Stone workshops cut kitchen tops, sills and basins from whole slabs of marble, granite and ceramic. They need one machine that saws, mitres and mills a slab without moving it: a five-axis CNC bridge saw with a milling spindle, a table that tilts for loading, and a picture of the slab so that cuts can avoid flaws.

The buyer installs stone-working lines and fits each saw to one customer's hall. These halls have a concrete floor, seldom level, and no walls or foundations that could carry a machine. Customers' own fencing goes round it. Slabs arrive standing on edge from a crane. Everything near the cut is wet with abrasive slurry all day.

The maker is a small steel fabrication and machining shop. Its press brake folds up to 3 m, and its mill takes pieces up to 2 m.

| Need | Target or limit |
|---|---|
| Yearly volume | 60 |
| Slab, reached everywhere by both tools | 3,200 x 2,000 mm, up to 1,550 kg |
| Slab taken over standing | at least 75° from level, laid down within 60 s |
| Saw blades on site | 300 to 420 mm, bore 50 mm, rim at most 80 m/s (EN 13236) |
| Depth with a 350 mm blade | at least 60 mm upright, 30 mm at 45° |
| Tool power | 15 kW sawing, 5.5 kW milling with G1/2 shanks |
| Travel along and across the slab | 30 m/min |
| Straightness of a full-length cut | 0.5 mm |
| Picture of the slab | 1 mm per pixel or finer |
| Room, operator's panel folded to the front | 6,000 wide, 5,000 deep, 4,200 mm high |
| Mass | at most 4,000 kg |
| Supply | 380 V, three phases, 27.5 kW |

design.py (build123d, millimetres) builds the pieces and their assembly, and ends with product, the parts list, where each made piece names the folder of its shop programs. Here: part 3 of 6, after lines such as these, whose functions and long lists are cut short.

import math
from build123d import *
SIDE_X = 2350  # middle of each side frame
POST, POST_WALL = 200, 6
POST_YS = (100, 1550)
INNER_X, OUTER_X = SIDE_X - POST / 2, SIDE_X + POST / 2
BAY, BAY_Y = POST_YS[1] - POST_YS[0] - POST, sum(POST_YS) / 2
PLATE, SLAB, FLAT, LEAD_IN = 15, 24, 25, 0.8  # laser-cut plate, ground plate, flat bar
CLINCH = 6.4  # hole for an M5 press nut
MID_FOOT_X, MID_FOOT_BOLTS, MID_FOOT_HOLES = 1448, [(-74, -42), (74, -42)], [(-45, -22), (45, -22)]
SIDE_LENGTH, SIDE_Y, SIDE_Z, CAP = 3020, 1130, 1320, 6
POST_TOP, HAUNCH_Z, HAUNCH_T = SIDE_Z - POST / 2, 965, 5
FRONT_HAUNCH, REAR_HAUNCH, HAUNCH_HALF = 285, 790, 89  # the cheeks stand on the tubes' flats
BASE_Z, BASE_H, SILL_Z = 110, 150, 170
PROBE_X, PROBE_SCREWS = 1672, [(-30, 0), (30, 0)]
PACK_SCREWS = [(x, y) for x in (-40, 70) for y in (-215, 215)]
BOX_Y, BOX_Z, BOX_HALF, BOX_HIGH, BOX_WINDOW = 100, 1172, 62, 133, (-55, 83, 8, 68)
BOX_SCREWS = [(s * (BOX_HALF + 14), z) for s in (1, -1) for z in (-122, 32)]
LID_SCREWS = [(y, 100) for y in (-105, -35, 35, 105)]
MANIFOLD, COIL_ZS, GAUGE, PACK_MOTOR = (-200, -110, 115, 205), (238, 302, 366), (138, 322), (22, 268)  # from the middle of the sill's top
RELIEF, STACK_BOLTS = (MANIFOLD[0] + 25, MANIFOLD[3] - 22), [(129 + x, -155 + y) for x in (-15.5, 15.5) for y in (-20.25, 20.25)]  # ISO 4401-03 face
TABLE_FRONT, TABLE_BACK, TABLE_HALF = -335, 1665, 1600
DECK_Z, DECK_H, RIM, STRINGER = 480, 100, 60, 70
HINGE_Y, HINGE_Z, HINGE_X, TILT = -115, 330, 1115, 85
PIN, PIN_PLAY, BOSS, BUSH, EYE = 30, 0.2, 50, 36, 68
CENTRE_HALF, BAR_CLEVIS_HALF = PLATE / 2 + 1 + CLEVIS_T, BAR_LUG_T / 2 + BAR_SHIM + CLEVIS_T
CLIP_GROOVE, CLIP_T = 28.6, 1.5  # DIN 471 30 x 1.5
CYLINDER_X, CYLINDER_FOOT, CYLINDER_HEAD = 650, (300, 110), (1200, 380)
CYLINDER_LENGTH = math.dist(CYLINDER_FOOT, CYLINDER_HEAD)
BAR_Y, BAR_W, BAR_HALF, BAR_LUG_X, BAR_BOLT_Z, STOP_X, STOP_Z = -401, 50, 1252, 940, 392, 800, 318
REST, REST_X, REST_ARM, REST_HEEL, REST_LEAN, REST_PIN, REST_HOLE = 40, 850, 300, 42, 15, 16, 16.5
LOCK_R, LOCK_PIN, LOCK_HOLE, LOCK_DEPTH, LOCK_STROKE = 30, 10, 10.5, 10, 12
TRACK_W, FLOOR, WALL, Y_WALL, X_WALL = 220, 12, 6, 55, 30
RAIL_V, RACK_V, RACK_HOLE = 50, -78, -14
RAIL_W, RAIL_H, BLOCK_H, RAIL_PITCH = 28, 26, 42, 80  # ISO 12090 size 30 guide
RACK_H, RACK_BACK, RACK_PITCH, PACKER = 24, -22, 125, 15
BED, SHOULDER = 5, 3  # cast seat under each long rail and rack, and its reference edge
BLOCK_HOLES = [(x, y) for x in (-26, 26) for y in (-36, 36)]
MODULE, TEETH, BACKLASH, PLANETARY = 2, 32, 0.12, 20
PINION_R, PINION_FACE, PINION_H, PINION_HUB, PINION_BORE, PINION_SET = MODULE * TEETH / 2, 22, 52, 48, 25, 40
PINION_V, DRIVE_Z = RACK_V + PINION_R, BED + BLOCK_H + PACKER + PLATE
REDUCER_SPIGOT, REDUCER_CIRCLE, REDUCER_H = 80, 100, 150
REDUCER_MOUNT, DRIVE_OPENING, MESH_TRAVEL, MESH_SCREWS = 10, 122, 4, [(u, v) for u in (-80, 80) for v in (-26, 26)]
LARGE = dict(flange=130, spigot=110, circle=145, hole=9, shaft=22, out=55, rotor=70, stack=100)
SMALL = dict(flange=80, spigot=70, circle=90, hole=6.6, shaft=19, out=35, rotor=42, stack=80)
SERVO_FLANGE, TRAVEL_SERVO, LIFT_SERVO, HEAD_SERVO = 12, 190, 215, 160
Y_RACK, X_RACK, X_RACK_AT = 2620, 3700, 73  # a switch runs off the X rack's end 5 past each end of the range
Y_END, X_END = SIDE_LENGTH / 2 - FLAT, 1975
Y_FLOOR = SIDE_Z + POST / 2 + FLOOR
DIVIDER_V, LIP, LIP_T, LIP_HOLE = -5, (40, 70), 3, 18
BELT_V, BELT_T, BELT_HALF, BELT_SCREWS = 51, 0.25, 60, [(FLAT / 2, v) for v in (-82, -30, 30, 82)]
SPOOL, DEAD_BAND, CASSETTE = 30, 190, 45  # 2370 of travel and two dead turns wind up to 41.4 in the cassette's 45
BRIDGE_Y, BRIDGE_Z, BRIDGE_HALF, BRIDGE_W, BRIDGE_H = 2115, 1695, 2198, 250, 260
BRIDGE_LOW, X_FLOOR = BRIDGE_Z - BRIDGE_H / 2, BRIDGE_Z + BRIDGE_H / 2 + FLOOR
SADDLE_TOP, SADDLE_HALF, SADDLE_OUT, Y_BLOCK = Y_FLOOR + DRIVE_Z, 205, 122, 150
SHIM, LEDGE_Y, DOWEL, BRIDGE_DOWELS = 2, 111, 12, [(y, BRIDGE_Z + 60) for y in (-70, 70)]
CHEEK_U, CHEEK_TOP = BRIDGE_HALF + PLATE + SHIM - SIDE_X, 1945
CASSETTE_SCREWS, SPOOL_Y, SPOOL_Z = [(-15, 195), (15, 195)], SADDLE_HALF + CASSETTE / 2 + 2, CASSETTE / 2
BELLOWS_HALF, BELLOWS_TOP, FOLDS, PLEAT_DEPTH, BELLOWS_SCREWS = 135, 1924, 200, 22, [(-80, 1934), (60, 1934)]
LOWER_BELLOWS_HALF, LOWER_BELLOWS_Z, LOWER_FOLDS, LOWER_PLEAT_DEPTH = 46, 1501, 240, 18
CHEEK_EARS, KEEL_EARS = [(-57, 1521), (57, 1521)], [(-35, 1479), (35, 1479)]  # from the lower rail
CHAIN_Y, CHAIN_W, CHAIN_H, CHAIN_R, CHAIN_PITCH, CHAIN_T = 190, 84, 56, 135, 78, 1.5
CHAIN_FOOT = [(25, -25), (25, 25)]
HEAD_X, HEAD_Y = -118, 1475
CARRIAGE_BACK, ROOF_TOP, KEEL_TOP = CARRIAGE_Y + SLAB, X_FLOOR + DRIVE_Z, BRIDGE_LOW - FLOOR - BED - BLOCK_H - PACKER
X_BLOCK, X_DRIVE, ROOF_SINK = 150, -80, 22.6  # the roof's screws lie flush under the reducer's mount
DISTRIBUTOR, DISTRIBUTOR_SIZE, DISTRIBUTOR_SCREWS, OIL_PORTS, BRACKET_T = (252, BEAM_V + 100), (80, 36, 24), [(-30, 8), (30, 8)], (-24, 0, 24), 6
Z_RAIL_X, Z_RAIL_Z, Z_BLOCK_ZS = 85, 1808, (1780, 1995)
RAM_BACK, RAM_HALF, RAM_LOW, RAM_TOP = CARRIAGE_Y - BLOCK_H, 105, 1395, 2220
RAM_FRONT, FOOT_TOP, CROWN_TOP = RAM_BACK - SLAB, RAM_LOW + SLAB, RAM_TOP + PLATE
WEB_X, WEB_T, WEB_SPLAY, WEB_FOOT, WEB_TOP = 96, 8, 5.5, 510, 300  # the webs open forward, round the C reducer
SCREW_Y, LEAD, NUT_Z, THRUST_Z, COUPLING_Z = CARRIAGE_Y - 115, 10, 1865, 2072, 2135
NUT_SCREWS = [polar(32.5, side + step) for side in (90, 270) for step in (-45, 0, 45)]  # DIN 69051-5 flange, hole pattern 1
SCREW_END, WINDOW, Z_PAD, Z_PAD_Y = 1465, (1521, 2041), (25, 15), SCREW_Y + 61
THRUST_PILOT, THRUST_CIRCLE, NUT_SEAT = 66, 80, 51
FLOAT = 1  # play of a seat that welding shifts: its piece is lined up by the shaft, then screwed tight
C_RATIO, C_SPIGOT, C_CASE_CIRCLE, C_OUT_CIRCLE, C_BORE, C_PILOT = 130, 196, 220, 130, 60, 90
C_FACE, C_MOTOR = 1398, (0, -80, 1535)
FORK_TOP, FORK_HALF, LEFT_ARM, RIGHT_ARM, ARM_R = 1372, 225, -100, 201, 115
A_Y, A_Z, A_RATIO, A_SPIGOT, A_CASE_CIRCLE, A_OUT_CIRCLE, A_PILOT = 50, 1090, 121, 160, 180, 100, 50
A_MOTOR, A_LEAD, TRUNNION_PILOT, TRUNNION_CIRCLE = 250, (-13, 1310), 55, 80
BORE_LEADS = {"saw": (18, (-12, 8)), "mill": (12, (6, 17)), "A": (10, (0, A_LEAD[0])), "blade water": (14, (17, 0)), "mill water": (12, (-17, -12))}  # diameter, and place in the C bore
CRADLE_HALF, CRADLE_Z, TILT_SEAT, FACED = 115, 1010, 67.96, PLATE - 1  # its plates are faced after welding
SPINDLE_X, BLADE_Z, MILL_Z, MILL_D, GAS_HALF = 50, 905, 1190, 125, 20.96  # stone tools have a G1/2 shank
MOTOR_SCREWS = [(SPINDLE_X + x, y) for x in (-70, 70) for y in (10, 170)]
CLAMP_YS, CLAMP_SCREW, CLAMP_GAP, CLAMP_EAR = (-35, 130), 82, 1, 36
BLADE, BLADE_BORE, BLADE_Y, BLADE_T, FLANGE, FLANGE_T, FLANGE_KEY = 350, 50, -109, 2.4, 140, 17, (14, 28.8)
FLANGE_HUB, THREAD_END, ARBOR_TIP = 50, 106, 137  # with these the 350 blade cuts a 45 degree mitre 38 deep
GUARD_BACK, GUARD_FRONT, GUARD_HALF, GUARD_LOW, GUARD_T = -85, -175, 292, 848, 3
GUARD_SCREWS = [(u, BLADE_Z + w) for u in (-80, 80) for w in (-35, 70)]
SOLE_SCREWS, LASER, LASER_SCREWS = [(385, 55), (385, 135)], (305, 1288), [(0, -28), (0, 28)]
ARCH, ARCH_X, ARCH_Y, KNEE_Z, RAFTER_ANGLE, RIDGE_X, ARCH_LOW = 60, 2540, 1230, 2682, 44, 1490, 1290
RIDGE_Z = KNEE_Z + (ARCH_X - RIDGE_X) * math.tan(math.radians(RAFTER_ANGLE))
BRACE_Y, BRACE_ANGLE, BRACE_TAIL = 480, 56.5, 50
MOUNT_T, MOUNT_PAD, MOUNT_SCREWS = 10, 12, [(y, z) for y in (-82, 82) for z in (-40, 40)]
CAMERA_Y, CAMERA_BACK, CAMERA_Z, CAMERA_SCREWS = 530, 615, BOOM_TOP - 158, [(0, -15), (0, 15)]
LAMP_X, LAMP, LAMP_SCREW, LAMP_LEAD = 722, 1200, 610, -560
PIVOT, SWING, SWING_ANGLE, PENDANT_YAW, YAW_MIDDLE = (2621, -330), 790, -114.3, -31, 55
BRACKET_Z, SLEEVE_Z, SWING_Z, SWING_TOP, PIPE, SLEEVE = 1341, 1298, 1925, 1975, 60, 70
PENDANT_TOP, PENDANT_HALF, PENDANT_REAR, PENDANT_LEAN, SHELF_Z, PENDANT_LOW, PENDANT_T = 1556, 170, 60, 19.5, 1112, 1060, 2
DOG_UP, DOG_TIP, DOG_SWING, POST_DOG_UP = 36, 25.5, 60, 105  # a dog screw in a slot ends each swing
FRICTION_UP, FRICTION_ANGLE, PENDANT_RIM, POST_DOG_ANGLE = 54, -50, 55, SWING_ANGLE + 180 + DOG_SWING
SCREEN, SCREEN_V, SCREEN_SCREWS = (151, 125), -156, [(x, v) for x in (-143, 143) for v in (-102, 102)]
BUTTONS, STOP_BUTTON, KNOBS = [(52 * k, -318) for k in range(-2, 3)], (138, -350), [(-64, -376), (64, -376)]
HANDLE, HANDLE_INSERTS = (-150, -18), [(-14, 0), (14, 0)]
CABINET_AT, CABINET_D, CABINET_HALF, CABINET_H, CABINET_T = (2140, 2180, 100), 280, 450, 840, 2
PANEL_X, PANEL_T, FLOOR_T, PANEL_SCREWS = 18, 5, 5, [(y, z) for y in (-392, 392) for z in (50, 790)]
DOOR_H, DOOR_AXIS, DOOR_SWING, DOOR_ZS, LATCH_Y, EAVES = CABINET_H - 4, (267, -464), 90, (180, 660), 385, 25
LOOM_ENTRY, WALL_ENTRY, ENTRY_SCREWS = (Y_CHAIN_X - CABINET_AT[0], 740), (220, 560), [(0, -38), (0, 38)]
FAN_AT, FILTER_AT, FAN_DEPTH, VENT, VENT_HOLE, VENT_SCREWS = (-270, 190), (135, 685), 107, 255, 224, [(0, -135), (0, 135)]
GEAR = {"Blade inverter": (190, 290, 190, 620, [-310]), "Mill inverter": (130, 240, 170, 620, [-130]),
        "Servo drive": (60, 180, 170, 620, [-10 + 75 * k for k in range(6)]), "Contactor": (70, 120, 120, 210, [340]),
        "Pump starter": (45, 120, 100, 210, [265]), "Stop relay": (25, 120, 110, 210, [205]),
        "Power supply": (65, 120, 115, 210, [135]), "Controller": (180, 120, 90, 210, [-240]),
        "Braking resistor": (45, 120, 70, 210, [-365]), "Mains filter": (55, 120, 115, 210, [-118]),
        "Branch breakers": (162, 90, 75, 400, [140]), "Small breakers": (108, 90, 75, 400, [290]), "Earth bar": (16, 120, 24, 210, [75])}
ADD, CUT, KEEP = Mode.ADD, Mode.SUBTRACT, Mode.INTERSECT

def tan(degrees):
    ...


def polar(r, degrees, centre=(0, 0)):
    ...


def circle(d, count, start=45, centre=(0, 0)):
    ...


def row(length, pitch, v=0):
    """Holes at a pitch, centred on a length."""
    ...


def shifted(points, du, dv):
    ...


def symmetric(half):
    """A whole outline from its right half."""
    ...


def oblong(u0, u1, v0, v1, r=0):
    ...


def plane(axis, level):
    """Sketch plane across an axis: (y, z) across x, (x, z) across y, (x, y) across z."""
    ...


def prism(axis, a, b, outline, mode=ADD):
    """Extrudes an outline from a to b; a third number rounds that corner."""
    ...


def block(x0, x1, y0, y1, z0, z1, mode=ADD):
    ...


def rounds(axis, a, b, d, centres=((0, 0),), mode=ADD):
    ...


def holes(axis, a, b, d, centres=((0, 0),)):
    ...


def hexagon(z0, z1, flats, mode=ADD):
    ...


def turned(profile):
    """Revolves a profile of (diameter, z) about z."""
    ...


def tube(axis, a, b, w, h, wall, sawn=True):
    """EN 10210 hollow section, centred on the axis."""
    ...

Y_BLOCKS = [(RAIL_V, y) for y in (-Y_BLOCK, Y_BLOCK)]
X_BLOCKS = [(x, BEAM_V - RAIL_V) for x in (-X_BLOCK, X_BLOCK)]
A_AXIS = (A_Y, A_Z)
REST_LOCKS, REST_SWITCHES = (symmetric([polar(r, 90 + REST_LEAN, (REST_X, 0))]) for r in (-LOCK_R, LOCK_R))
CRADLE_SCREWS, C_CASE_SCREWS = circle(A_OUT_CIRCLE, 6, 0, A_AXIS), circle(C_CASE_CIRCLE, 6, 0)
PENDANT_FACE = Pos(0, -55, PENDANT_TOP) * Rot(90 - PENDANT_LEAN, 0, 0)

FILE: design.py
# ---------------------------------------------------------------- bought parts
def make_screw(name):
    kind, size = name.split()[:2]
    d, length = map(float, size.lstrip("M").split("x"))
    key = {3: 2.5, 4: 3, 5: 4, 6: 5, 8: 6, 10: 8, 12: 10, 16: 14, 20: 17}[d]
    shank = [(0, -length), (d - 1.2, -length), (d, 0.6 - length), (d, 0)]
    with BuildPart() as p:
        if kind == "ISO4762":
            head = {3: 5.5, 4: 7, 5: 8.5, 6: 10, 8: 13, 10: 16, 12: 18, 16: 24}[d]
            turned(shank + [(head, 0), (head, 0.9 * d), (head - 0.18 * d, d), (0, d)])
            hexagon(0.45 * d, d, key, CUT)
        elif kind == "ISO7380":
            head = {4: 7.6, 5: 9.5, 6: 10.5}[d]
            turned(shank + [(head, 0), (head, 0.08 * d), (0.9 * head, 0.22 * d), (0.45 * head, 0.55 * d), (0, 0.55 * d)])
            hexagon(0.22 * d, d, {4: 2.5, 5: 3, 6: 4}[d], CUT)
        elif kind == "ISO10642":
            turned(shank[:-1] + [(d, -0.62 * d), (2.24 * d, 0), (0, 0)])
            hexagon(-0.4 * d, 0, 0.6 * d, CUT)
        elif kind == "ISO4017":
            turned(shank + [(0, 0)])
            hexagon(0, 0.625 * d, 1.5 * d)
        elif kind == "ISO4026":
            turned(shank + [(0, 0)])
            hexagon(-d / 3, 0, d / 2, CUT)
        else:
            turned([(0, -length), (0.5, -length), (d, 1.2 * d - length), (d, -d / 2), (2 * d, 0), (0, 0)])
    return p.part


def make_nut(d, flats, high):
    with BuildPart() as p:
        hexagon(0, high, flats)
        holes("z", 0, high, d)
    return p.part


def make_lock_nut(d=5, flats=8, high=4.7):
    with BuildPart() as p:
        add(make_nut(d, flats, high))
        turned([(d, high), (0.94 * flats, high), (0.8 * flats, high + 0.3 * d), (d, high + 0.3 * d)])  # nylon insert
    return p.part


def make_dowel():
    with BuildPart() as p:
        rounds("z", 0, 30, DOWEL)
        chamfer(p.edges().filter_by(GeomType.CIRCLE), DOWEL / 10)
    return p.part


def make_ring(bore, outside, high):
    with BuildPart() as p:
        turned([(bore, 0), (outside, 0), (outside, high), (bore, high)])
    return p.part


def make_press_nut():
    with BuildPart() as p:
        turned([(5, -0.9), (CLINCH, -0.9), (CLINCH, 0), (8.7, 0), (8.7, 2), (5, 2)])
    return p.part


def make_grommet(hole, wall):
    with BuildPart() as p:
        turned([(hole - 6, 2), (hole + 4, 2), (hole + 4, 0), (hole + 0.2, 0), (hole + 0.2, -wall), (hole - 2, -wall - 2), (hole - 6, -wall - 2)])
    return p.part


def make_neck_grommet():
    with BuildPart() as p:
        turned([(0, 1), (C_PILOT + 0.4, 1), (C_PILOT + 0.4, 16), (C_PILOT - 3, 19), (0, 19)])  # grips the leads and shuts the bore against spray
        for d, spot in BORE_LEADS.values():
            holes("z", 0, SLAB, d, [spot])
    return p.part


def make_circlip():
    with BuildPart() as p:
        add(make_ring(CLIP_GROOVE, 38, CLIP_T))
        block(0, 20, -2, 2, 0, 2, CUT)
    return p.part


def make_collar():
    with BuildPart() as p:
        add(make_ring(PIPE, 90, 20))
        holes("x", 0, 50, 10, [(0, 10)])
    return p.part


def make_plunger_body():
    with BuildPart() as p:
        rounds("z", -26, 0, 16)
        hexagon(0, 8, 19)
        holes("z", -26, 8, LOCK_PIN + 0.06)
        holes("z", -22.05, LOCK_STROKE - 17.95, 12.6)
    return p.part


def make_plunger_pin():
    tip = -RIM - 0.5 - LOCK_DEPTH
    with BuildPart() as p:
        turned([(0, tip), (LOCK_PIN - 2, tip), (LOCK_PIN, tip + 1), (LOCK_PIN, 8.05), (18, 8.05), (18, 20), (31, 24), (31, 30), (24, 33), (0, 33)])
        rounds("z", -22, -18, 12.5)  # the spring's collar
    return p.part


def make_hinge_pin_half():
    with BuildPart() as p:
        turned([(0, -50), (16, -50), (16, 0), (8, 0), (8, 24), (6, 25), (0, 25)])
        block(-12, -4, 0, -CABINET_HALF - DOOR_AXIS[1], -50, 0)
        block(-6, 0, -12, 0, -12, 0)
        block(-6, 0, -12, -8.2, 0, 20)  # stop
    return p.part


def make_hinge_socket_half():
    with BuildPart() as p:
        rounds("z", 0, 50, 16)
        block(0, 10, 0, -CABINET_HALF - 3 - CABINET_T - DOOR_AXIS[1], 0, 50)
        holes("z", 0, 27, 8.1)
    return p.part


def make_latch_housing():
    with BuildPart() as p:
        turned([(12.06, -14), (22, -14), (22, 0), (28, 0), (26, 5), (17, 5), (17, -6), (12.06, -6)])
    return p.part


def make_latch_insert():
    with BuildPart() as p:
        turned([(0, -14.05), (12, -14.05), (12, -6), (16.8, -6), (16.8, -3), (0, -3)])
        block(-4, 4, -4, 4, -18, 4)  # squares for the cam and the key
        holes("z", -18, -8, 5)
    return p.part


def make_latch_cam():
    grip = 3 * CABINET_T
    with BuildPart() as p:
        prism("y", -9, 9, [(-9, -18.05), (20, -18.05), (28, -grip - 4), (40, -grip - 4), (40, -grip), (26, -grip), (18, -14.05), (-9, -14.05)])
        prism("x", -9, 40, symmetric([(9, -20), (9, -grip - 2.5), (3, -grip)]), KEEP)  # lead-in
        block(-4.03, 4.03, -4.03, 4.03, -20, 0, CUT)
    return p.part


def make_grating():
    with BuildPart() as p:
        meshes = [spot * Wire.make_rect(44, 44) for spot in GridLocations(52, 51.5, 12, 24).locations]
        add(Solid.extrude(Face(Wire.make_rect(632, BAY - 6), meshes), (0, 0, 30)), clean=False)
    return p.part


def rail_section(play=0):
    w = RAIL_W / 2 + play
    return symmetric([(w, 0), (w, 9), (w - 4, 12), (w - 4, 15), (w, 19), (w, RAIL_H + play)])


def make_rail(length):
    with BuildPart() as p:
        prism("x", -length / 2, length / 2, rail_section())
        with Locations(*[(x, 0, RAIL_H) for x, _ in row(length, RAIL_PITCH)]):
            CounterBoreHole(4.5, 7, 12)
    return p.part


def make_bed(length, back, edge, front, hole, screws):
    """Resin cast on bare, blasted steel under a levelled, ground master bar, as the mill is too short to plane the seats.
    The two X masters are joined by ground spacers, which holds their beds parallel to 0.03"""
    with BuildPart() as p:
        prism("x", -length / 2, length / 2, [(back, -BED), (front, -BED), (front, 0), (edge, 0), (edge, SHOULDER), (back, SHOULDER)])
        holes("z", -BED, 0, hole, screws)
    return p.part


def make_rail_bed(length):
    return make_bed(length, -22, -RAIL_W / 2, 22, 9, row(length, RAIL_PITCH))


def make_rack_bed(length):
    return make_bed(length, WALL - TRACK_W / 2 - RACK_V, RACK_BACK, MODULE, 7, row(length, RACK_PITCH, RACK_HOLE))


def make_guide_block():
    with BuildPart() as p:
        block(-48.7, 48.7, -30, 30, 6, BLOCK_H - 1)
        block(-35, 35, -45, 45, BLOCK_H - 16, BLOCK_H)
        prism("x", -50, 50, rail_section(0.03), CUT)
        holes("z", BLOCK_H - 16, BLOCK_H, 10, BLOCK_HOLES)
    return p.part


def make_rack(length):
    pitch, count = math.pi * MODULE, int(length / 2 / (math.pi * MODULE)) - 1
    gap = [(side * (pitch / 4 + v * tan(20)), v) for side, v in ((-1, MODULE), (-1, -1.25 * MODULE), (1, -1.25 * MODULE), (1, MODULE))]
    teeth = [corner for k in range(-count, count + 1) for corner in shifted(gap, k * pitch, 0)]
    with BuildPart() as p:
        prism("z", 0, RACK_H, [(-length / 2, RACK_BACK), (-length / 2, MODULE), *teeth, (length / 2, MODULE), (length / 2, RACK_BACK)])
        with Locations(*[(x, v, RACK_H) for x, v in row(length, RACK_PITCH, RACK_HOLE)]):
            CounterBoreHole(3.5, 5.5, 7)
    return p.part


def make_buffer(d, length):
    with BuildPart() as p:
        turned([(0, -10), (8, -10), (8, 0), (d, 0), (d, length - 2), (d - 3, length), (0, length)])
    return p.part


def make_sensor(reach):
    with BuildPart() as p:
        rounds("z", -reach, 22, 12)
        hexagon(0, 4, 17)
    return p.part


def make_servo(size, length):
    half = size["flange"] / 2
    with BuildPart() as p:
        prism("z", 0, SERVO_FLANGE, oblong(-half, half, -half, half, 5))
        prism("z", SERVO_FLANGE, length - 28, circle((2 * half - 2) / math.cos(math.pi / 8), 8, 22.5))
        rounds("z", length - 28, length, 1.5 * half)  # encoder
        rounds("z", -4, 0, size["spigot"] - 0.04)
        block(-14, 14, half - 2, half + 27, length - 60, length - 30)  # keyed hybrid socket
        holes("z", -4, 20, size["shaft"] + 0.06)
        holes("z", 19.9, 20.1 + size["stack"], size["rotor"] + 1)
        holes("z", 0, SERVO_FLANGE, size["hole"], circle(size["circle"], 4))
    return p.part

def make_servo_rotor(size):
    with BuildPart() as p:
        rounds("z", -size["out"], 20, size["shaft"])
        rounds("z", 20, 20 + size["stack"], size["rotor"])
        block(0, size["shaft"] / 2 + 2.5, -3, 3, -size["out"], 18 - size["out"])  # key
    return p.part


def keyed_hub(size, outside, low, high):
    """A hub on a servo's shaft, measured from the servo's flange."""
    with BuildPart() as p:
        rounds("z", low, high, outside)
        holes("z", -size["out"], high, size["shaft"])
        block(0, size["shaft"] / 2 + 2.8, -3, 3, -size["out"], high, CUT)
        holes("y", 0, outside, 5, [(0, 15 - size["out"])])
    return p.part


def make_planetary_case():
    with BuildPart() as p:
        turned([(35.06, -14), (REDUCER_SPIGOT - 2, -14), (REDUCER_SPIGOT - 0.04, -13), (REDUCER_SPIGOT - 0.04, 0), (115, 0), (115, 105), (35.06, 105)])
        prism("z", 105, REDUCER_H, oblong(-65, 65, -65, 65, 5))
        holes("z", 20, REDUCER_H, 72)
        holes("z", REDUCER_H - 6, REDUCER_H, LARGE["spigot"])
        holes("z", 0, 18, 10, circle(REDUCER_CIRCLE, 4))
        holes("z", REDUCER_H - 18, REDUCER_H, 8, circle(LARGE["circle"], 4))
    return p.part


def make_planetary_output():
    with BuildPart() as p:
        turned([(0, -73), (PINION_BORE - 2, -73), (PINION_BORE - 0.02, -72), (PINION_BORE - 0.02, -28), (35, -28), (35, 20.1), (70, 20.1), (70, 70), (0, 70)])
        block(0, 15.5, -3.98, 3.98, -70, -32)  # key
    return p.part


def make_ball_screw():
    """Drawn without its ball track"""
    with BuildPart() as p:
        turned([(0, SCREW_END), (32, SCREW_END), (32, THRUST_Z), (25, THRUST_Z), (25, THRUST_Z + 48), (19, THRUST_Z + 48), (19, COUPLING_Z + 28), (0, COUPLING_Z + 28)])
        block(0, 12, -3, 3, COUPLING_Z + 4, COUPLING_Z + 28)  # key
    return p.part


def make_ball_nut():
    with BuildPart() as p:
        turned([(32.06, -68), (NUT_SEAT - FLOAT, -68), (NUT_SEAT - FLOAT, 0), (80, 0), (80, 12), (32.06, 12)])
        block(-31, 31, -50, 50, -70, 20, KEEP)
        holes("z", 0, 12, 9, NUT_SCREWS)
    return p.part


def make_coupling():
    low = COUPLING_Z - CROWN_TOP
    with BuildPart() as p:
        add(keyed_hub(LARGE, 55, low, low + 74))
        holes("z", low, low + 28, 19)
        block(0, 12.3, -3, 3, low, low + 28, CUT)
        holes("y", 0, 55, 5, [(0, low + 15)])
    return p.part


def make_swivel_case():
    x, y, top = C_MOTOR
    with BuildPart() as p:
        turned([(170.1, 1402), (C_SPIGOT - 2, 1402), (C_SPIGOT - 0.05, 1403), (C_SPIGOT - 0.05, FOOT_TOP), (240, FOOT_TOP), (240, FOOT_TOP + 20),
                (196, FOOT_TOP + 20), (196, 1495), (70.1, 1495), (70.1, 1470.1), (170.1, 1470.1)])
        prism("z", 1472, top - 14, circle(64, 8, 22.5, (x, y)))
        prism("z", top - 14, top, shifted(oblong(-40, 40, -40, 40, 5), x, y))
        holes("z", 1470, top, 36, [(x, y)])
        holes("z", top - 5, top, SMALL["spigot"], [(x, y)])
        holes("z", top - 14, top, 6, circle(SMALL["circle"], 4, 45, (x, y)))
        holes("z", FOOT_TOP, FOOT_TOP + 20, 11, C_CASE_SCREWS)
    return p.part


def make_swivel_output():
    with BuildPart() as p:
        turned([(C_PILOT, C_FACE), (170, C_FACE), (170, 1470), (70, 1470), (70, 1500), (C_BORE, 1500), (C_BORE, C_FACE + 6), (C_PILOT, C_FACE + 6)])
        holes("z", C_FACE, C_FACE + 22, 10, circle(C_OUT_CIRCLE, 6, 30))
    return p.part


def make_tilt_case():
    """Along z from the outer face of the fork arm."""
    top = A_MOTOR - FORK_HALF
    with BuildPart() as p:
        turned([(130.1, -52), (A_SPIGOT - 2, -52), (A_SPIGOT - 0.05, -51), (A_SPIGOT - 0.05, 0), (198, 0), (198, 15), (150, 15), (150, top),
                (SMALL["spigot"], top), (SMALL["spigot"], top - 5), (36, top - 5), (36, -13.9), (130.1, -13.9)])
        holes("z", 0, 15, 9, circle(A_CASE_CIRCLE, 8, 0))
        holes("z", top - 14, top, 6, circle(SMALL["circle"], 4))
    return p.part


def make_tilt_output():
    with BuildPart() as p:
        turned([(0, -66), (A_PILOT - 2, -66), (A_PILOT - 0.04, -65), (A_PILOT - 0.04, -60), (130, -60), (130, -14), (34.2, -14), (34.2, -35.1), (0, -35.1)])
        holes("z", -60, -38, 12, circle(A_OUT_CIRCLE, 6, 0))
    return p.part


def make_blade_motor():
    """Along z, forward from its front face; y is up."""
    top = CRADLE_Z - BLADE_Z
    with BuildPart() as p:
        prism("z", -375, 0, symmetric([(60, -95), (100, -55), (100, top)]))
        rounds("z", -400, -375, 170)
        holes("z", -40, 0, 60.06)
        holes("z", -320.1, -39.9, 111)
        holes("z", -16, 0, 8, shifted(GUARD_SCREWS, 0, -BLADE_Z))
        holes("y", top, top - 22, 12, [(x - SPINDLE_X, GUARD_BACK - y) for x, y in MOTOR_SCREWS])
    return p.part


def make_blade_rotor():
    seat, nut = GUARD_BACK - BLADE_Y - FLANGE_T, round(GUARD_BACK - BLADE_Y + BLADE_T + FLANGE_HUB)
    with BuildPart() as p:
        turned([(0, -320), (110, -320), (110, -40), (60, -40), (60, seat), (BLADE_BORE - 0.04, seat), (BLADE_BORE - 0.04, nut - 10), (48, nut - 9), (36, nut - 9),
                (36, THREAD_END), (30, THREAD_END), (30, ARBOR_TIP - 15), (16, ARBOR_TIP), (0, ARBOR_TIP)])
        block(0, 28.5, -6.98, 6.98, seat, seat + 15)  # key
        for s in (1, -1):
            block(s * 12, s * 20, -20, 20, THREAD_END + 3, ARBOR_TIP, CUT)  # a 24 spanner holds the shaft here
    return p.part


def make_blade():
    with BuildPart() as p:
        rounds("z", 0, BLADE_T, BLADE - 20)
        turned([(BLADE - 24, -0.4), (BLADE, -0.4), (BLADE, BLADE_T + 0.4), (BLADE - 24, BLADE_T + 0.4)])
        holes("z", -1, 4, BLADE_BORE)
        with PolarLocations(BLADE / 2, 24):
            Box(36, 3, 10, mode=CUT)
    return p.part


def make_mill_motor():
    """Along z, forward from the guard's back."""
    with BuildPart() as p:
        turned([(0, -270), (MILL_D, -270), (MILL_D, 65), (80, 75), (80, 100), (40.06, 100), (40.06, 0.1), (61, 0.1), (61, -160.1), (0, -160.1)])
        block(-15, 15, -15, 15, -305, -270)  # angled plug
    return p.part


def make_mill_rotor():
    with BuildPart() as p:
        turned([(0, -160), (60, -160), (60, 0), (40, 0), (40, 120), (50, 120), (50, 142), (42, 146), (GAS_HALF, 146), (GAS_HALF, 124), (0, 124)])
    return p.part


def make_finger_bit():
    with BuildPart() as p:
        turned([(0, 130), (GAS_HALF, 130), (GAS_HALF, 146), (27, 146), (27, 158), (20, 158), (20, 170), (22, 170), (22, 214), (20, 215), (0, 215)])
    return p.part


def make_nozzle():
    with BuildPart() as p:
        rounds("z", -14, 0, 12)
        hexagon(0, 7, 19)
        block(-9, 9, -8, 8, 7, 32)  # elbow
        holes("z", -14, 27, 7)
        holes("x", 0, 9, 7, [(0, 23)])
    return p.part


def make_line_laser():
    with BuildPart() as p:
        block(-12, 12, -36, 36, 0, 3)
        block(-10, 10, -10, 10, 3, 20)
        with Locations(Pos(0, 0, 30) * Rot(0, 0, -22) * Rot(0, 90, 0)):
            Cylinder(16, 80)
            Cylinder(10, 116)
        holes("z", 0, 3, 5.5, LASER_SCREWS)
    return p.part


def make_cylinder_barrel():
    with BuildPart() as p:
        rounds("x", -EYE / 2, EYE / 2, 64)
        block(-25, 25, 0, 70, -25, 25)
        rounds("y", 68, 813, 95)
        block(40, 75, 95, 175, -20, 20)  # load-holding valve with both G3/8 ports
        holes("y", 81, 768, 80)
        holes("y", 768, 813, 45.1)
        holes("x", -EYE, EYE, PIN)
    return p.part


def make_cylinder_rod():
    with BuildPart() as p:
        rounds("y", 85, 127, 79.9)
        rounds("y", 127, CYLINDER_LENGTH - 18, 45)
        rounds("x", -EYE / 2, EYE / 2, 60, [(CYLINDER_LENGTH, 0)])
        holes("x", -EYE, EYE, PIN, [(CYLINDER_LENGTH, 0)])
    return p.part


def make_power_pack():
    (front, back, low, high), (x, z) = MANIFOLD, PACK_MOTOR
    fins = [polar(r, 15 * k + step, PACK_MOTOR) for k in range(24) for r, step in ((66, -4), (78, -1.5), (78, 1.5), (66, 4))]
    with BuildPart() as p:
        block(-58, 95, -230, 230, 0, 5)
        prism("z", 5, 174, oblong(-56, 95, -195, 195, 14))  # tank
        prism("z", 174, 180, oblong(-60, 99, -199, 199, 16))
        rounds("z", 180, 206, 42, [(-28, -168)])  # filler
        prism("x", 95, 103, oblong(120, 144, 50, 150, 11))  # sight glass
        block(x - 55, x + 55, 0, 130, 180, 215)
        prism("y", -30, 140, fins)  # motor
        rounds("y", 140, 195, 160, [PACK_MOTOR])
        holes("y", 195, 191, 16, circle(60, 6, 0, PACK_MOTOR) + circle(115, 12, 0, PACK_MOTOR))
        prism("z", z + 60, z + 112, oblong(x - 38, x + 38, 15, 95, 8))
        rounds("y", -42, -30, 164, [PACK_MOTOR])
        rounds("y", -85, -42, 110, [PACK_MOTOR])
        prism("y", -140, -85, oblong(x - 36, x + 36, z - 45, z + 45, 24))  # gear pump
        rounds("z", 180, z - 45, 24, [(x, -112)])
        prism("x", 90, 186, oblong(front, back, low, high, 4))
        holes("z", high, high - 14, 5, STACK_BOLTS)
        holes("x", 186, 166, 20, [RELIEF])
        with Locations((118, (front + back) / 2, low)):
            Cone(14, 34, 56, align=(Align.CENTER, Align.CENTER, Align.MAX))  # filter bowl
        prism("y", -190, -130, [(95, 55), (95, 2), (102, 2), (102, -76), (150, -76, 6), (162, -35, 20), (122, 55, 6)])  # foot, which hooks over the sill
        holes("z", 0, 5, 9, PACK_SCREWS)
    return p.part


def make_pack_valves():
    front, back, _, high = MANIFOLD
    middle = (front + back) / 2
    with BuildPart() as p:
        block(109, 149, front + 16, back - 16, high, COIL_ZS[-1])
        for z in COIL_ZS:
            prism("x", 106, 152, oblong(front + 12, back - 12, z - 29, z + 29, 4))
            rounds("x", 152, 184, 40, [(middle, z)])  # the throttle's knob, and the coils for down and up
            prism("x", 184, 193, circle(24, 6, 0, (middle, z)))
        for z in COIL_ZS[1:]:
            block(156, 180, middle + 15, middle + 48, z - 13, z + 13)  # plug
        holes("z", high - 1, COIL_ZS[-1] + 30, 5.5, STACK_BOLTS)
        holes("y", front + 12, front + 21, 10, [GAUGE])
    return p.part


def make_pack_gauge():
    with BuildPart() as p:
        turned([(0, -8), (10, -8), (10, 0), (14, 0), (14, 8), (48, 8), (48, 26), (52, 26), (52, 32), (44, 32), (44, 30), (0, 30)])
    return p.part


def make_relief_screw():
    with BuildPart() as p:
        rounds("z", -16, 0, 20)
        hexagon(0, 10, 30)
        rounds("z", 10, 20, 22)
        hexagon(14, 20, 8, CUT)
    return p.part


def make_unit(w, h, deep, screws, hole):
    """A boxed unit on a 3 mm foot that reaches to its screws."""
    reach_u, reach_v = (max(abs(spot[k]) for spot in screws) + 7 for k in (0, 1))
    with BuildPart() as p:
        prism("z", 0, deep, oblong(-w / 2, w / 2, -h / 2, h / 2, 4))
        block(-max(reach_u, 10), max(reach_u, 10), -max(reach_v, 10), max(reach_v, 10), 0, 3)
        holes("z", 0, 3, hole, screws)
    return p.part


def make_gear(name):
    w, h, deep, _, _ = GEAR[name]
    return make_unit(w, h, deep, [(0, h / 2 + 9), (0, -h / 2 - 9)], 5.5)


def make_junction_box():
    with BuildPart() as p:
        prism("z", 0, 84, oblong(-BOX_HALF, BOX_HALF, -BOX_HIGH, BOX_HIGH, 8))
        prism("z", 84, 108, oblong(3 - BOX_HALF, BOX_HALF - 3, 3 - BOX_HIGH, BOX_HIGH - 3, 5))
        for s in (1, -1):
            holes("x", s * BOX_HALF, s * (BOX_HALF - 14), 5, LID_SCREWS)
        prism("x", -BOX_HALF, 8 - BOX_HALF, oblong(*BOX_WINDOW, 4), CUT)
        prism("z", 0, 82, [(-50, -BOX_HIGH), (-50, -216, 8), (50, -216, 8), (50, -BOX_HIGH)])  # gland box
        prism("y", -216, -224, circle(30, 6, 0, (0, 58)))
        rounds("y", -224, -242, 22, [(0, 58)])
        for _, y in BOX_SCREWS[:2]:
            prism("z", 0, 3, oblong(-BOX_HALF - 23, BOX_HALF + 23, y - 10, y + 10, 4))
        holes("z", 0, 3, 6.6, BOX_SCREWS)
    return p.part


def make_box_lid():
    with BuildPart() as p:
        prism("z", 88, 112, oblong(-BOX_HALF - 2, BOX_HALF + 2, -BOX_HIGH - 2, BOX_HIGH + 2, 10))
        chamfer(p.edges().group_by(Axis.Z)[-1], 3)
        prism("z", 88, 108, oblong(3 - BOX_HALF, BOX_HALF - 3, 2.5 - BOX_HIGH, BOX_HIGH - 2.5, 4), CUT)
        holes("x", -BOX_HALF - 2, BOX_HALF + 2, 5.5, LID_SCREWS)
    return p.part


def make_box_window():
    with BuildPart() as p:
        prism("x", 5 - BOX_HALF, 8 - BOX_HALF, oblong(*BOX_WINDOW, 4))
    return p.part


def make_vent(inside=0):
    """Its mat, wheel and foamed gasket are not drawn"""
    with BuildPart() as p:
        add(make_unit(VENT, VENT, 14, VENT_SCREWS, 5.5))
        with GridLocations(1, 18, 1, 12):
            Box(VENT_HOLE - 4, 13, 100, mode=CUT)
        if inside:
            tube("z", -inside, 0, VENT_HOLE - 1, VENT_HOLE - 1, 4, sawn=False)  # the fan's housing
    return p.part


def make_cable_entry():
    """The frame alone, without the grommets that fill it"""
    with BuildPart() as p:
        add(make_unit(96, 62, 12, ENTRY_SCREWS, 5.5))
        prism("z", 0, 12, oblong(-41, 41, -24, 24, 3), CUT)
    return p.part


def make_oil_distributor():
    """It hangs under z = 0."""
    w, deep, high = DISTRIBUTOR_SIZE
    with BuildPart() as p:
        prism("z", -high, 0, oblong(-w / 2, w / 2, -deep / 2, deep / 2, 3))
        holes("y", -deep / 2, 10 - deep / 2, 8, [(x, -high / 2) for x in OIL_PORTS])
        holes("z", 0, -12, 5, DISTRIBUTOR_SCREWS)
    return p.part


def make_oil_fitting():
    with BuildPart() as p:
        rounds("z", -7, 13, 8)
        hexagon(0, 8, 12)
        holes("z", -7, 13, 4)
    return p.part


def make_tool_probe():
    with BuildPart() as p:
        add(make_unit(42, 50, 100, PROBE_SCREWS, 6.6))
        turned([(0, 100), (24, 100), (24, 160), (48, 160), (48, 172), (0, 172)])
    return p.part


def pleats(length, folds, half, rim, back, depth):
    """A channel of folded cloth along x between two end frames, open at z = rim. The cloth is drawn 1.5 thick"""
    inward = math.copysign(1, rim - back)
    with BuildPart() as p:
        for k in range(folds + 1):
            w, z = half - depth * (k % 2), back + inward * depth * (k % 2)
            with BuildSketch(plane("x", 1.5 + (length - 3) * k / folds)):
                Polygon((w, rim), (w, z), (-w, z), (-w, rim), (1.5 - w, rim), (1.5 - w, z + 1.5 * inward), (w - 1.5, z + 1.5 * inward), (w - 1.5, rim), align=None)
        loft(ruled=True)
    return p.part


def make_bellows(length):
    """From its end frame at x = 0 to the one at x = length."""
    low = X_FLOOR + 2
    with BuildPart() as p:
        for x in (0, length - 1.5):
            prism("x", x, x + 1.5, symmetric([(116, 1906), (116, low - 1), (BELLOWS_HALF + 1, low - 1), (BELLOWS_HALF + 1, CHEEK_TOP - 2)]))
        holes("x", 0, length, 5.5, BELLOWS_SCREWS)
        add(pleats(length, FOLDS, BELLOWS_HALF, low, BELLOWS_TOP, PLEAT_DEPTH), clean=False)
    return p.part


def make_lower_bellows(length):
    """From the keel at x = 0 to a cheek; the clips by which it hangs on the rail are not drawn"""
    half, rim, slot = LOWER_BELLOWS_HALF + 1, BRIDGE_LOW - 2, LOWER_BELLOWS_HALF - LOWER_PLEAT_DEPTH
    with BuildPart() as p:
        for x, ears in ((0, KEEL_EARS), (length - 1.5, CHEEK_EARS)):
            y, z = ears[1]
            block(x, x + 1.5, -half, half, min(z, LOWER_BELLOWS_Z - 1), rim + 1)
            block(x, x + 1.5, -y - 8, y + 8, z - 8, z + 8)
            block(x, x + 1.5, -slot, slot, LOWER_BELLOWS_Z + LOWER_PLEAT_DEPTH, rim + 1, CUT)
            holes("x", x, x + 1.5, 5.5, ears)
        add(pleats(length, LOWER_FOLDS, LOWER_BELLOWS_HALF, rim, LOWER_BELLOWS_Z, LOWER_PLEAT_DEPTH), clean=False)
    return p.part


def make_belt(length, longest):
    """A band from its slotted end strip to its roll, which holds what is not drawn out; the roll's turns are drawn as one"""
    roll = math.sqrt(SPOOL ** 2 + 4 * (longest - length + DEAD_BAND) * BELT_T / math.pi)
    line = [(0, 0), (CASSETTE / 2 - length, 0), (-length, SPOOL_Z - roll / 2 + BELT_T / 2)]
    with BuildPart() as p:
        block(0, FLAT, -BELT_HALF, BELT_HALF, 0, LIP_T)
        prism("y", -BELT_HALF, BELT_HALF, line + shifted(line[::-1], 0, BELT_T))
        rounds("y", -BELT_HALF, BELT_HALF, roll, [(-length, SPOOL_Z)])
        holes("y", -BELT_HALF, BELT_HALF, SPOOL, [(-length, SPOOL_Z)])
        with BuildSketch():
            with Locations((FLAT / 2, -26), (FLAT / 2, 26)):
                SlotCenterToCenter(12, 6.6, rotation=90)
        extrude(amount=LIP_T, mode=CUT)
    return p.part


def make_belt_cassette():
    half, wall, band = BELT_HALF + 2, 1.5, Y_WALL - DRIVE_Z
    r, top = CASSETTE / 2, band + SPOOL_Z + CASSETTE / 2
    with BuildPart() as p:
        prism("x", -half - 4, half + 4, shifted(symmetric([(r + wall, band + 1), (r + wall, top + wall, 18)]), SPOOL_Y, 0))
        prism("x", -half, half, shifted(symmetric([(r, band), (r, top, 18 - wall)]), SPOOL_Y, 0), CUT)
        rounds("x", -half, half, SPOOL - 0.1, [(SPOOL_Y, band + SPOOL_Z)])  # sprung roller, to which the band is bonded
        block(-26, 26, SADDLE_HALF - 18, SADDLE_HALF + 1, 0, 3)
        holes("z", 0, 3, 6.6, CASSETTE_SCREWS)
    return p.part


def chain_line(start, bend, end, z, rise, off=0):
    """Corners of a chain's line in (run, z), offset outward: fixed end, three on the bend, moving end."""
    centre, r = (bend, z + CHAIN_R), CHAIN_R + off
    leave = polar(r, 90 + rise, centre)
    return [(start, z - off), (bend, z - off), polar(r, 180, centre), leave, (end, leave[1] + (end - leave[0]) * tan(rise))]


def make_cable_chain(start, bend, end, z, rise, tow):
    """Side bands and cross bars of the links, drawn as one"""
    outer, middle, inner = (chain_line(start, bend, end, z, rise, off) for off in (CHAIN_H / 2, 0, -CHAIN_H / 2))
    with BuildLine() as path:
        Line(*middle[:2])
        ThreePointArc(*middle[1:4])
        Line(*middle[3:])
    wire, edge = path.wire(), (inner if rise else outer)[4][1]
    links = [(wire @ t, wire % t) for t in ((k + 0.5) * CHAIN_PITCH / wire.length for k in range(int(wire.length / CHAIN_PITCH)))]
    with BuildPart() as p:
        with BuildSketch(plane("y", CHAIN_W / 2), plane("y", CHAIN_T - CHAIN_W / 2)):
            with BuildLine():
                Polyline(outer[1], outer[0], inner[0], inner[1])
                ThreePointArc(*inner[1:4])
                Polyline(inner[3], inner[4], outer[4], outer[3])
                ThreePointArc(*outer[1:4])
            make_face()
            with Locations(*[at for at, _ in links]):
                Circle(11, mode=CUT)
        extrude(amount=CHAIN_T, dir=(0, -1, 0))
        with BuildSketch(Plane.XZ):
            with Locations(*[Pos(at) * Rot(0, 0, math.degrees(math.atan2(way.Y, way.X))) * Pos(0, s * (CHAIN_H / 2 - 2)) for at, way in links for s in (1, -1)]):
                Rectangle(34, CHAIN_T)
        extrude(amount=CHAIN_W / 2 - 0.5, both=True)
        block(start - 10, start + 40, -CHAIN_W / 2, CHAIN_W / 2, outer[0][1], outer[0][1] + CHAIN_T)
        block(end - CHAIN_T, end, -CHAIN_W / 2, CHAIN_W / 2, edge - 3, edge + 3)
        block(end - CHAIN_T, end, tow[0][0] - 10, tow[1][0] + 10, edge, tow[0][1] + math.copysign(10, tow[0][1] - edge))
        holes("z", outer[0][1], z, 5.5, shifted(CHAIN_FOOT, start, 0))
        holes("x", end - CHAIN_T, end, 5.5, tow)
    return p.part


def make_camera():
    back = CAMERA_BACK - CAMERA_Y
    with BuildPart() as p:
        prism("z", -40, 40, oblong(-34, 34, -34, back, 5))
        turned([(0, -40), (58, -40), (58, -64), (48, -64), (44, -58), (0, -58)])  # lens
        holes("y", back, back - 10, 5, CAMERA_SCREWS)
    return p.part


def make_lamp():
    with BuildPart() as p:
        block(-LAMP / 2, LAMP / 2, -16, 16, -20, 0)
        rounds("x", -LAMP / 2, LAMP / 2, 42, [(0, -32)])
        block(-LAMP_SCREW - 8, LAMP_SCREW + 8, -12, 12, -3, 0)
        holes("z", -3, 0, 7, [(-LAMP_SCREW, 0), (LAMP_SCREW, 0)])
    return p.part


def make_screen():
    w, h = SCREEN
    with BuildPart() as p:
        prism("z", 0, 5, oblong(-w, w, -h, h, 18))
        block(18 - w, w - 18, 16 - h, h - 16, -15, 0)
        block(18 - w, w - 18, 16 - h, h - 30, -45, -15)
        prism("z", 4, 5, oblong(14 - w, w - 14, 13 - h, h - 13, 8), CUT)
        holes("z", 0, 5, 4.5, SCREEN_SCREWS)
    return p.part


def make_control(head):
    """A 22 mm panel device with this head."""
    with BuildPart() as p:
        turned([(0, -35), (20, -35), (20, -14), (22, -14), (22, 0), *head, (0, head[-1][1])])
    return p.part


def make_override_knob():
    with BuildPart() as p:
        add(make_control([(46, 0), (46, 3), (40, 5), (34, 22)]))
        prism("z", 6, 18, [(-70, 0, 4), (0, -15), (70, 0, 4), (0, 15)])  # wings
    return p.part


def make_handle():
    """Its head lies on z = 0, and its grip hangs along -x."""
    with BuildPart() as p:
        prism("y", -17, 17, [(28, 0), (28, 40, 14), (-26, 42, 10), (-36, 32, 8), (-116, 28, 10), (-116, 5, 10), (-28, 6, 4), (-28, 0)])
        fillet(p.edges().filter_by(Plane.XZ), 3)
        holes("z", 0, 12, 6, HANDLE_INSERTS)
    return p.part


def make_keyboard():
    with BuildPart() as p:
        prism("x", -112, 112, [(-60, 0), (60, 0), (60, 14 + 60 * tan(8)), (-60, 14 - 60 * tan(8))])
        fillet(p.edges().filter_by(Axis.Z), 8)
        with Locations(Pos(0, 0, 14) * Rot(8, 0, 0)):
            with GridLocations(17.5, 21, 12, 5):
                Box(15, 17, 4)
    return p.part


def make_mouse():
    with BuildPart() as p:
        with BuildSketch():
            SlotOverall(104, 60)
        extrude(amount=32)
        fillet(p.edges().group_by(Axis.Z)[-1], 26)
    return p.part


# ---------------------------------------------------------------- parts list
STEEL, SHEET, STAINLESS = "mild steel S235", "steel DC01", "stainless steel 304"
WHITE, RED, GREY, DARK, BLACK = "#e2e2e2 paint", "#e6101c paint", "#6c6c6c paint", "#353535 paint", "black paint"
UP, DOWN, RIGHT, LEFT, BACK, FRONT = (0, 0, 1), (0, 0, -1), (1, 0, 0), (-1, 0, 0), (0, 1, 0), (0, -1, 0)
COARSE = {5: 0.8, 6: 1, 8: 1.25, 10: 1.5, 12: 1.75}
HERE = [Location()]
pieces, placed, body_of = {}, {}, {}


class Link:
    """What moves as one. It places copies from its own origin and enters them in the parts list."""

    def __init__(self, name, origin=Location()):
        self.name, self.origin = name, origin

    def enter(self, name, shape, places, entry, bodies=None):
        pieces[name] = entry
        for k, place in enumerate(places):
            placed[f"{name}-{k + 1}"] = (self.origin * place, self.origin * place * shape)
            body_of[f"{name}-{k + 1}"] = bodies[k] if bodies else self.name
        return [placed[copy][1] for copy in every(name)]

    def made(self, name, places, finish, material=STEEL, bodies=None, **more):
        folder = name.lower().replace(" ", "_")
        return self.enter(name, globals()[f"make_{folder}"](), places, dict(folder=folder, material=material, finish=finish, **more), bodies)

    def bought(self, name, shape, places, what, grams=None, finish="steel", material="steel", bodies=None, **more):
        return self.enter(name, shape, places, dict(bought=what, finish=finish, material=material, **more, **({"grams": grams} if grams else {})), bodies)

    def screws(self, name, size, places, bodies=None):
        return self.enter(name, make_screw(size), places, dict(bought=size, finish="stainless steel" if size[:4] == "WOOD" else "zinc steel"), bodies)

    def at(self, *xyz):
        return [round(v, 2) for v in (self.origin * Pos(*xyz)).position]

    def via(self, *points):
        return [(self.name, Vector(self.at(*p[:3])), p[3] if len(p) > 3 else 0) for p in points]


def every(*names):
    return [copy for name in names for copy in placed if name in (copy, copy.rpartition("-")[0])]


def on(face, level, spots=((0, 0),), within=HERE):
    """Places whose z looks out of a face such as "-y", at spots of that axis's sketch plane."""
    turn = Location() if (face[0] == "+") != (face[1] == "y") else Rot(0, 180, 0)
    return [frame * plane(face[1], level).location * Pos(*spot) * turn for frame in within for spot in spots]


def gear_places(name):
    _, high, _, top, ys = GEAR[name]
    return on("+x", PANEL_X, [(y, top - high / 2) for y in ys])


def both(x, y=0, z=0):
    return [Pos(x, y, z), Pos(-x, y, z)]


def facing(x, y=0, z=0):
    return [Pos(x, y, z), Pos(-x, y, z) * Rot(0, 0, 180)]


def each(frames, *places):
    return [frame * place for frame in frames for place in places]


def tapped(d, places, depth, pitch=None, male=False):
    return [{"male": male, "d": d, "pitch": pitch or COARSE[d], "from": list(p.position), "to": list((p * Pos(0, 0, -depth)).position)} for p in places]


def set_screw_seat(size, out=8):
    return on("+y", size["shaft"] / 2 + out, [(0, 15 - size["out"])])


def joined(how, first, *others):
    """A join wherever a copy of the first piece touches a copy of the others."""
    boxes = {copy: placed[copy][1].bounding_box(optimal=False) for copy in every(first, *others)}

    def near(a, b):
        return all(low < high + 1 for p, q in ((a, b), (b, a)) for low, high in zip(boxes[p].min, boxes[q].max))

    return [[a, b, how] for a in every(first) for b in every(*others) if near(a, b) and placed[a][1].distance_to(placed[b][1]) < 0.25]


def put(way, travel, *names):
    """A step for each piece; the way is seen from the piece itself, so turned copies come from their own side."""
    steps = []
    for name in names:
        ways = {}
        for copy in every(name):
            place = placed[copy][0]
            ways.setdefault(tuple(round(v, 4) + 0 for v in (place * Pos(*way)).position - place.position), []).append(copy)
        steps += [{"put": copies, "from": list(side), "travel": travel} for side, copies in ways.items()]
    return steps


def screw_in(*names, above=5):
    return [step for name in names for step in put(UP, float(pieces[every(name)[0].rpartition("-")[0]]["bought"].split("x")[-1]) + above, name)]


def reach_in(path, *names):
    return [{"put": [copy], "path": path} for copy in every(*names)]


def unit(way, travel, *names):
    return [{"put": every(*names), "from": list(way), "travel": travel}]


def group(name, way, travel, first, *steps):
    return [{"group": name, "steps": [{"put": every(*first)}, *sum(steps, [])]}, {"put": [f"@{name}"], "from": list(way), "travel": travel}]


def lane(route, across, out):
    """One cable's line in a loom that starts level: so far along x, and so far up."""
    off, line = Vector(across, 0, out), []
    for k, (body, point, r) in enumerate(route):
        if 0 < k < len(route) - 1:
            before, after = (point - route[k - 1][1]).normalized(), (route[k + 1][1] - point).normalized()
            middle, inward = (before + after).normalized(), (after - before * after.dot(before)).normalized()
            line.append((body, point + off - before * (off.dot(middle) / before.dot(middle)), r - off.dot(inward)))
            off -= middle * (2 * off.dot(middle))
        else:
            line.append((body, point + off, r))
    return line


def cable(d, route, finish="black rubber"):
    """A cable along straight runs, bent at each corner to 3.3 diameters or to the corner's own radius."""
    ways = [(b[1] - a[1]).normalized() for a, b in zip(route, route[1:])]
    through = [(route[0][0], route[0][1], ways[0])]
    for (body, point, r), before, after in zip(route[1:], ways, ways[1:]):
        setback = (r or 3.3 * d) * tan(before.get_angle(after) / 2)
        through += [(body, point - before * setback, before), (body, point + after * setback, after)]
    through.append((route[-1][0], route[-1][1], ways[-1]))
    kept = [b for a, b in zip([None] + through, through) if not a or (b[1] - a[1]).length > 2]
    return {"d": d, "finish": finish, "through": [[body, [round(v, 1) for v in point], [round(v, 3) for v in way]] for body, point, way in kept]}


def joint(name, kind, base, moves, at, axis, span=None, **more):
    return dict(name=name, type=kind, on=base, moves=moves, at=list(at), axis=list(axis), **({"range": list(span)} if span else {}), **more)


if __name__ == "__main__":
    frame, table, bridge = Link("frame"), Link("table"), Link("bridge", Pos(0, BRIDGE_Y, 0))
    carriage, slide, fork, cradle, screw, blade, mill = (Link(name, Pos(HEAD_X, HEAD_Y, 0)) for name in ("carriage", "slide", "fork", "cradle", "Z screw", "blade", "mill"))
    swing = Link("pendant arm", Pos(*PIVOT) * Rot(0, 0, SWING_ANGLE))
    pendant = Link("pendant", Pos(*polar(SWING, SWING_ANGLE, PIVOT)) * Rot(0, 0, PENDANT_YAW))
    cabinet, door = Link("frame", Pos(*CABINET_AT)), Link("door", Pos(*CABINET_AT))

    sides, signs, hands = both(SIDE_X), (1, -1), ("right", "left")
    front_haunch, rear_haunch = each(sides, Pos(0, 0, POST_TOP) * Rot(0, 0, 180)), each(sides, Pos(0, POST_YS[1] + POST / 2, POST_TOP))
    soffit = {reach: Pos(0, 0, HAUNCH_Z - POST_TOP) * Rot(math.degrees(math.atan2(POST_TOP - HAUNCH_Z, reach)), 0, 0) for reach in (FRONT_HAUNCH, REAR_HAUNCH)}
    feet = each(sides, Pos(0, POST_YS[0]), Pos(0, POST_YS[1]) * Rot(0, 0, 180))
    middle_feet = both(MID_FOOT_X, 0, BASE_Z - BASE_H / 2)
    hinges, centre_hinge, bar_lugs = both(HINGE_X, HINGE_Y, HINGE_Z), [Pos(0, HINGE_Y, HINGE_Z)], both(BAR_LUG_X, BAR_Y, BAR_BOLT_Z)
    centre_pin, rests = on("+x", -CENTRE_HALF, within=centre_hinge), facing(REST_X, (TABLE_FRONT + BAR_Y + BAR_W / 2) / 2, DECK_Z)
    rest_locks = on("+y", TABLE_FRONT + RIM, shifted(REST_LOCKS, 0, DECK_Z))
    cylinder_feet, cylinder_heads = both(CYLINDER_X, *CYLINDER_FOOT), both(CYLINDER_X, *CYLINDER_HEAD)
    cylinders = each(cylinder_feet, Rot(math.degrees(math.asin((CYLINDER_HEAD[1] - CYLINDER_FOOT[1]) / CYLINDER_LENGTH)), 0, 0))
    pins = on("+x", -STRINGER / 2 - PLATE, within=hinges + cylinder_feet + cylinder_heads)
    y_tracks = each(facing(SIDE_X, SIDE_Y, Y_FLOOR), Rot(0, 0, -90))
    y_ends = each(both(SIDE_X, SIDE_Y, Y_FLOOR), Rot(0, 0, -90) * Pos(Y_END, 0), Rot(0, 0, 90) * Pos(Y_END, 0))
    x_track, x_ends = [Pos(0, 0, X_FLOOR) * Rot(0, 0, 180)], facing(X_END, 0, X_FLOOR)
    y_rails, y_racks, x_rack = each(y_tracks, Pos(0, RAIL_V, BED)), each(y_tracks, Pos(0, RACK_V, BED)), each(x_track, Pos(X_RACK_AT, RACK_V, BED))
    x_rails = [Pos(0, -RAIL_V, X_FLOOR + BED), Pos(0, -RAIL_V, BRIDGE_LOW - FLOOR - BED) * Rot(180, 0, 0)]

    z_rails = each(on("+y", RAM_BACK, [(s * Z_RAIL_X, Z_RAIL_Z) for s in signs]), Rot(0, 0, 90))
    saddles, covers, cheeks = facing(SIDE_X, 0, SADDLE_TOP), facing(SIDE_X), both(SIDE_X + CHEEK_U + PLATE / 2)
    y_blocks = each(saddles, *[Pos(*spot, BED - DRIVE_Z) * Rot(0, 0, 90) for spot in Y_BLOCKS])
    x_blocks = [Pos(HEAD_X + x, 0) * rail for rail in x_rails for x, _ in X_BLOCKS]
    # Rack drives: right Y, left Y and X, each so far along its track
    runs = [SIDE_Y - BRIDGE_Y, BRIDGE_Y - SIDE_Y, -HEAD_X - X_DRIVE]
    outboard, cassettes = (1, -1, -1, 1), each(saddles, Pos(BELT_V, 0), Pos(BELT_V, 0) * Rot(0, 0, 180))
    band_ends, (front_band, rear_band) = [end * Pos(0, s * BELT_V, Y_WALL) for end, s in zip(y_ends, outboard)], (Y_END + s * runs[1] - SPOOL_Y for s in signs)
    drives = [track * Pos(run, PINION_V, DRIVE_Z + REDUCER_MOUNT) for track, run in zip(y_tracks + [bridge.origin * x_track[0]], runs)]
    meshed = [drive * Rot(0, 0, -math.degrees((run - rack) / PINION_R) % (360 / TEETH)) for drive, run, rack in zip(drives, runs, (0, 0, X_RACK_AT))]
    pinion_seats = each(meshed, Pos(0, 0, BED + RACK_H - PINION_FACE - DRIVE_Z - REDUCER_MOUNT))
    axes, carriers = ["Y right", "Y left", "X"], ["bridge", "bridge", "carriage"]
    pinions, rotors, by_four = [f"{a} pinion" for a in axes], [f"{a} rotor" for a in axes], [b for b in carriers for _ in range(4)]
    spindle_line, distributor = Pos(0, SCREW_Y) * Rot(0, 0, 180), [Pos(*DISTRIBUTOR, KEEL_TOP)]
    oil_ports = on("-y", -DISTRIBUTOR_SIZE[1] / 2, [(x, -DISTRIBUTOR_SIZE[2] / 2) for x in OIL_PORTS])
    webs = [Pos(s * WEB_X, RAM_FRONT - WEB_T / 2 * tan(WEB_SPLAY)) * Rot(0, 0, s * WEB_SPLAY) for s in signs]
    thrust, z_servo = [spindle_line * Pos(0, 0, THRUST_Z)], [spindle_line * Pos(0, 0, CROWN_TOP)]
    c_servo, a_servo = [Pos(*C_MOTOR) * Rot(0, 0, -90)], on("+x", A_MOTOR, [A_AXIS])
    a_unit, trunnion = on("+x", FORK_HALF, [A_AXIS]), on("+x", LEFT_ARM, [A_AXIS])
    guard, clamps = [Pos(SPINDLE_X, 0)], [Pos(SPINDLE_X, y, MILL_Z) for y in CLAMP_YS]
    arbor, quill = on("-y", GUARD_BACK, [(SPINDLE_X, BLADE_Z)]), on("-y", GUARD_BACK, [(SPINDLE_X, MILL_Z)])
    blade_seat = each(arbor, Pos(0, 0, GUARD_BACK - BLADE_Y))
    mounts = [m for y in (ARCH_Y, BRACE_Y) for m in facing(OUTER_X + MOUNT_PAD, y, SIDE_Z)]
    ridge = each(facing(RIDGE_X, ARCH_Y, RIDGE_Z), Rot(0, 90 + RAFTER_ANGLE / 2, 0))
    lamps = both(LAMP_X, ARCH_Y, RIDGE_Z - ARCH / 2)
    post_sleeve, pendant_sleeve = [Pos(*PIVOT, SLEEVE_Z) * Rot(0, 0, POST_DOG_ANGLE)], [Pos(0, 0, PENDANT_TOP) * Rot(0, 0, SWING_ANGLE + 270 - YAW_MIDDLE - PENDANT_YAW)]
    dogs = on("+x", 0, [(0, POST_DOG_UP)], post_sleeve) + on("+x", 0, [(0, DOG_UP)], each([pendant.origin], *pendant_sleeve))
    friction = on("+x", 0, [(0, FRICTION_UP)], each([pendant.origin], *each(pendant_sleeve, Rot(0, 0, FRICTION_ANGLE))))
    controls = on("+z", 0, [*BUTTONS, STOP_BUTTON, *KNOBS], [PENDANT_FACE])
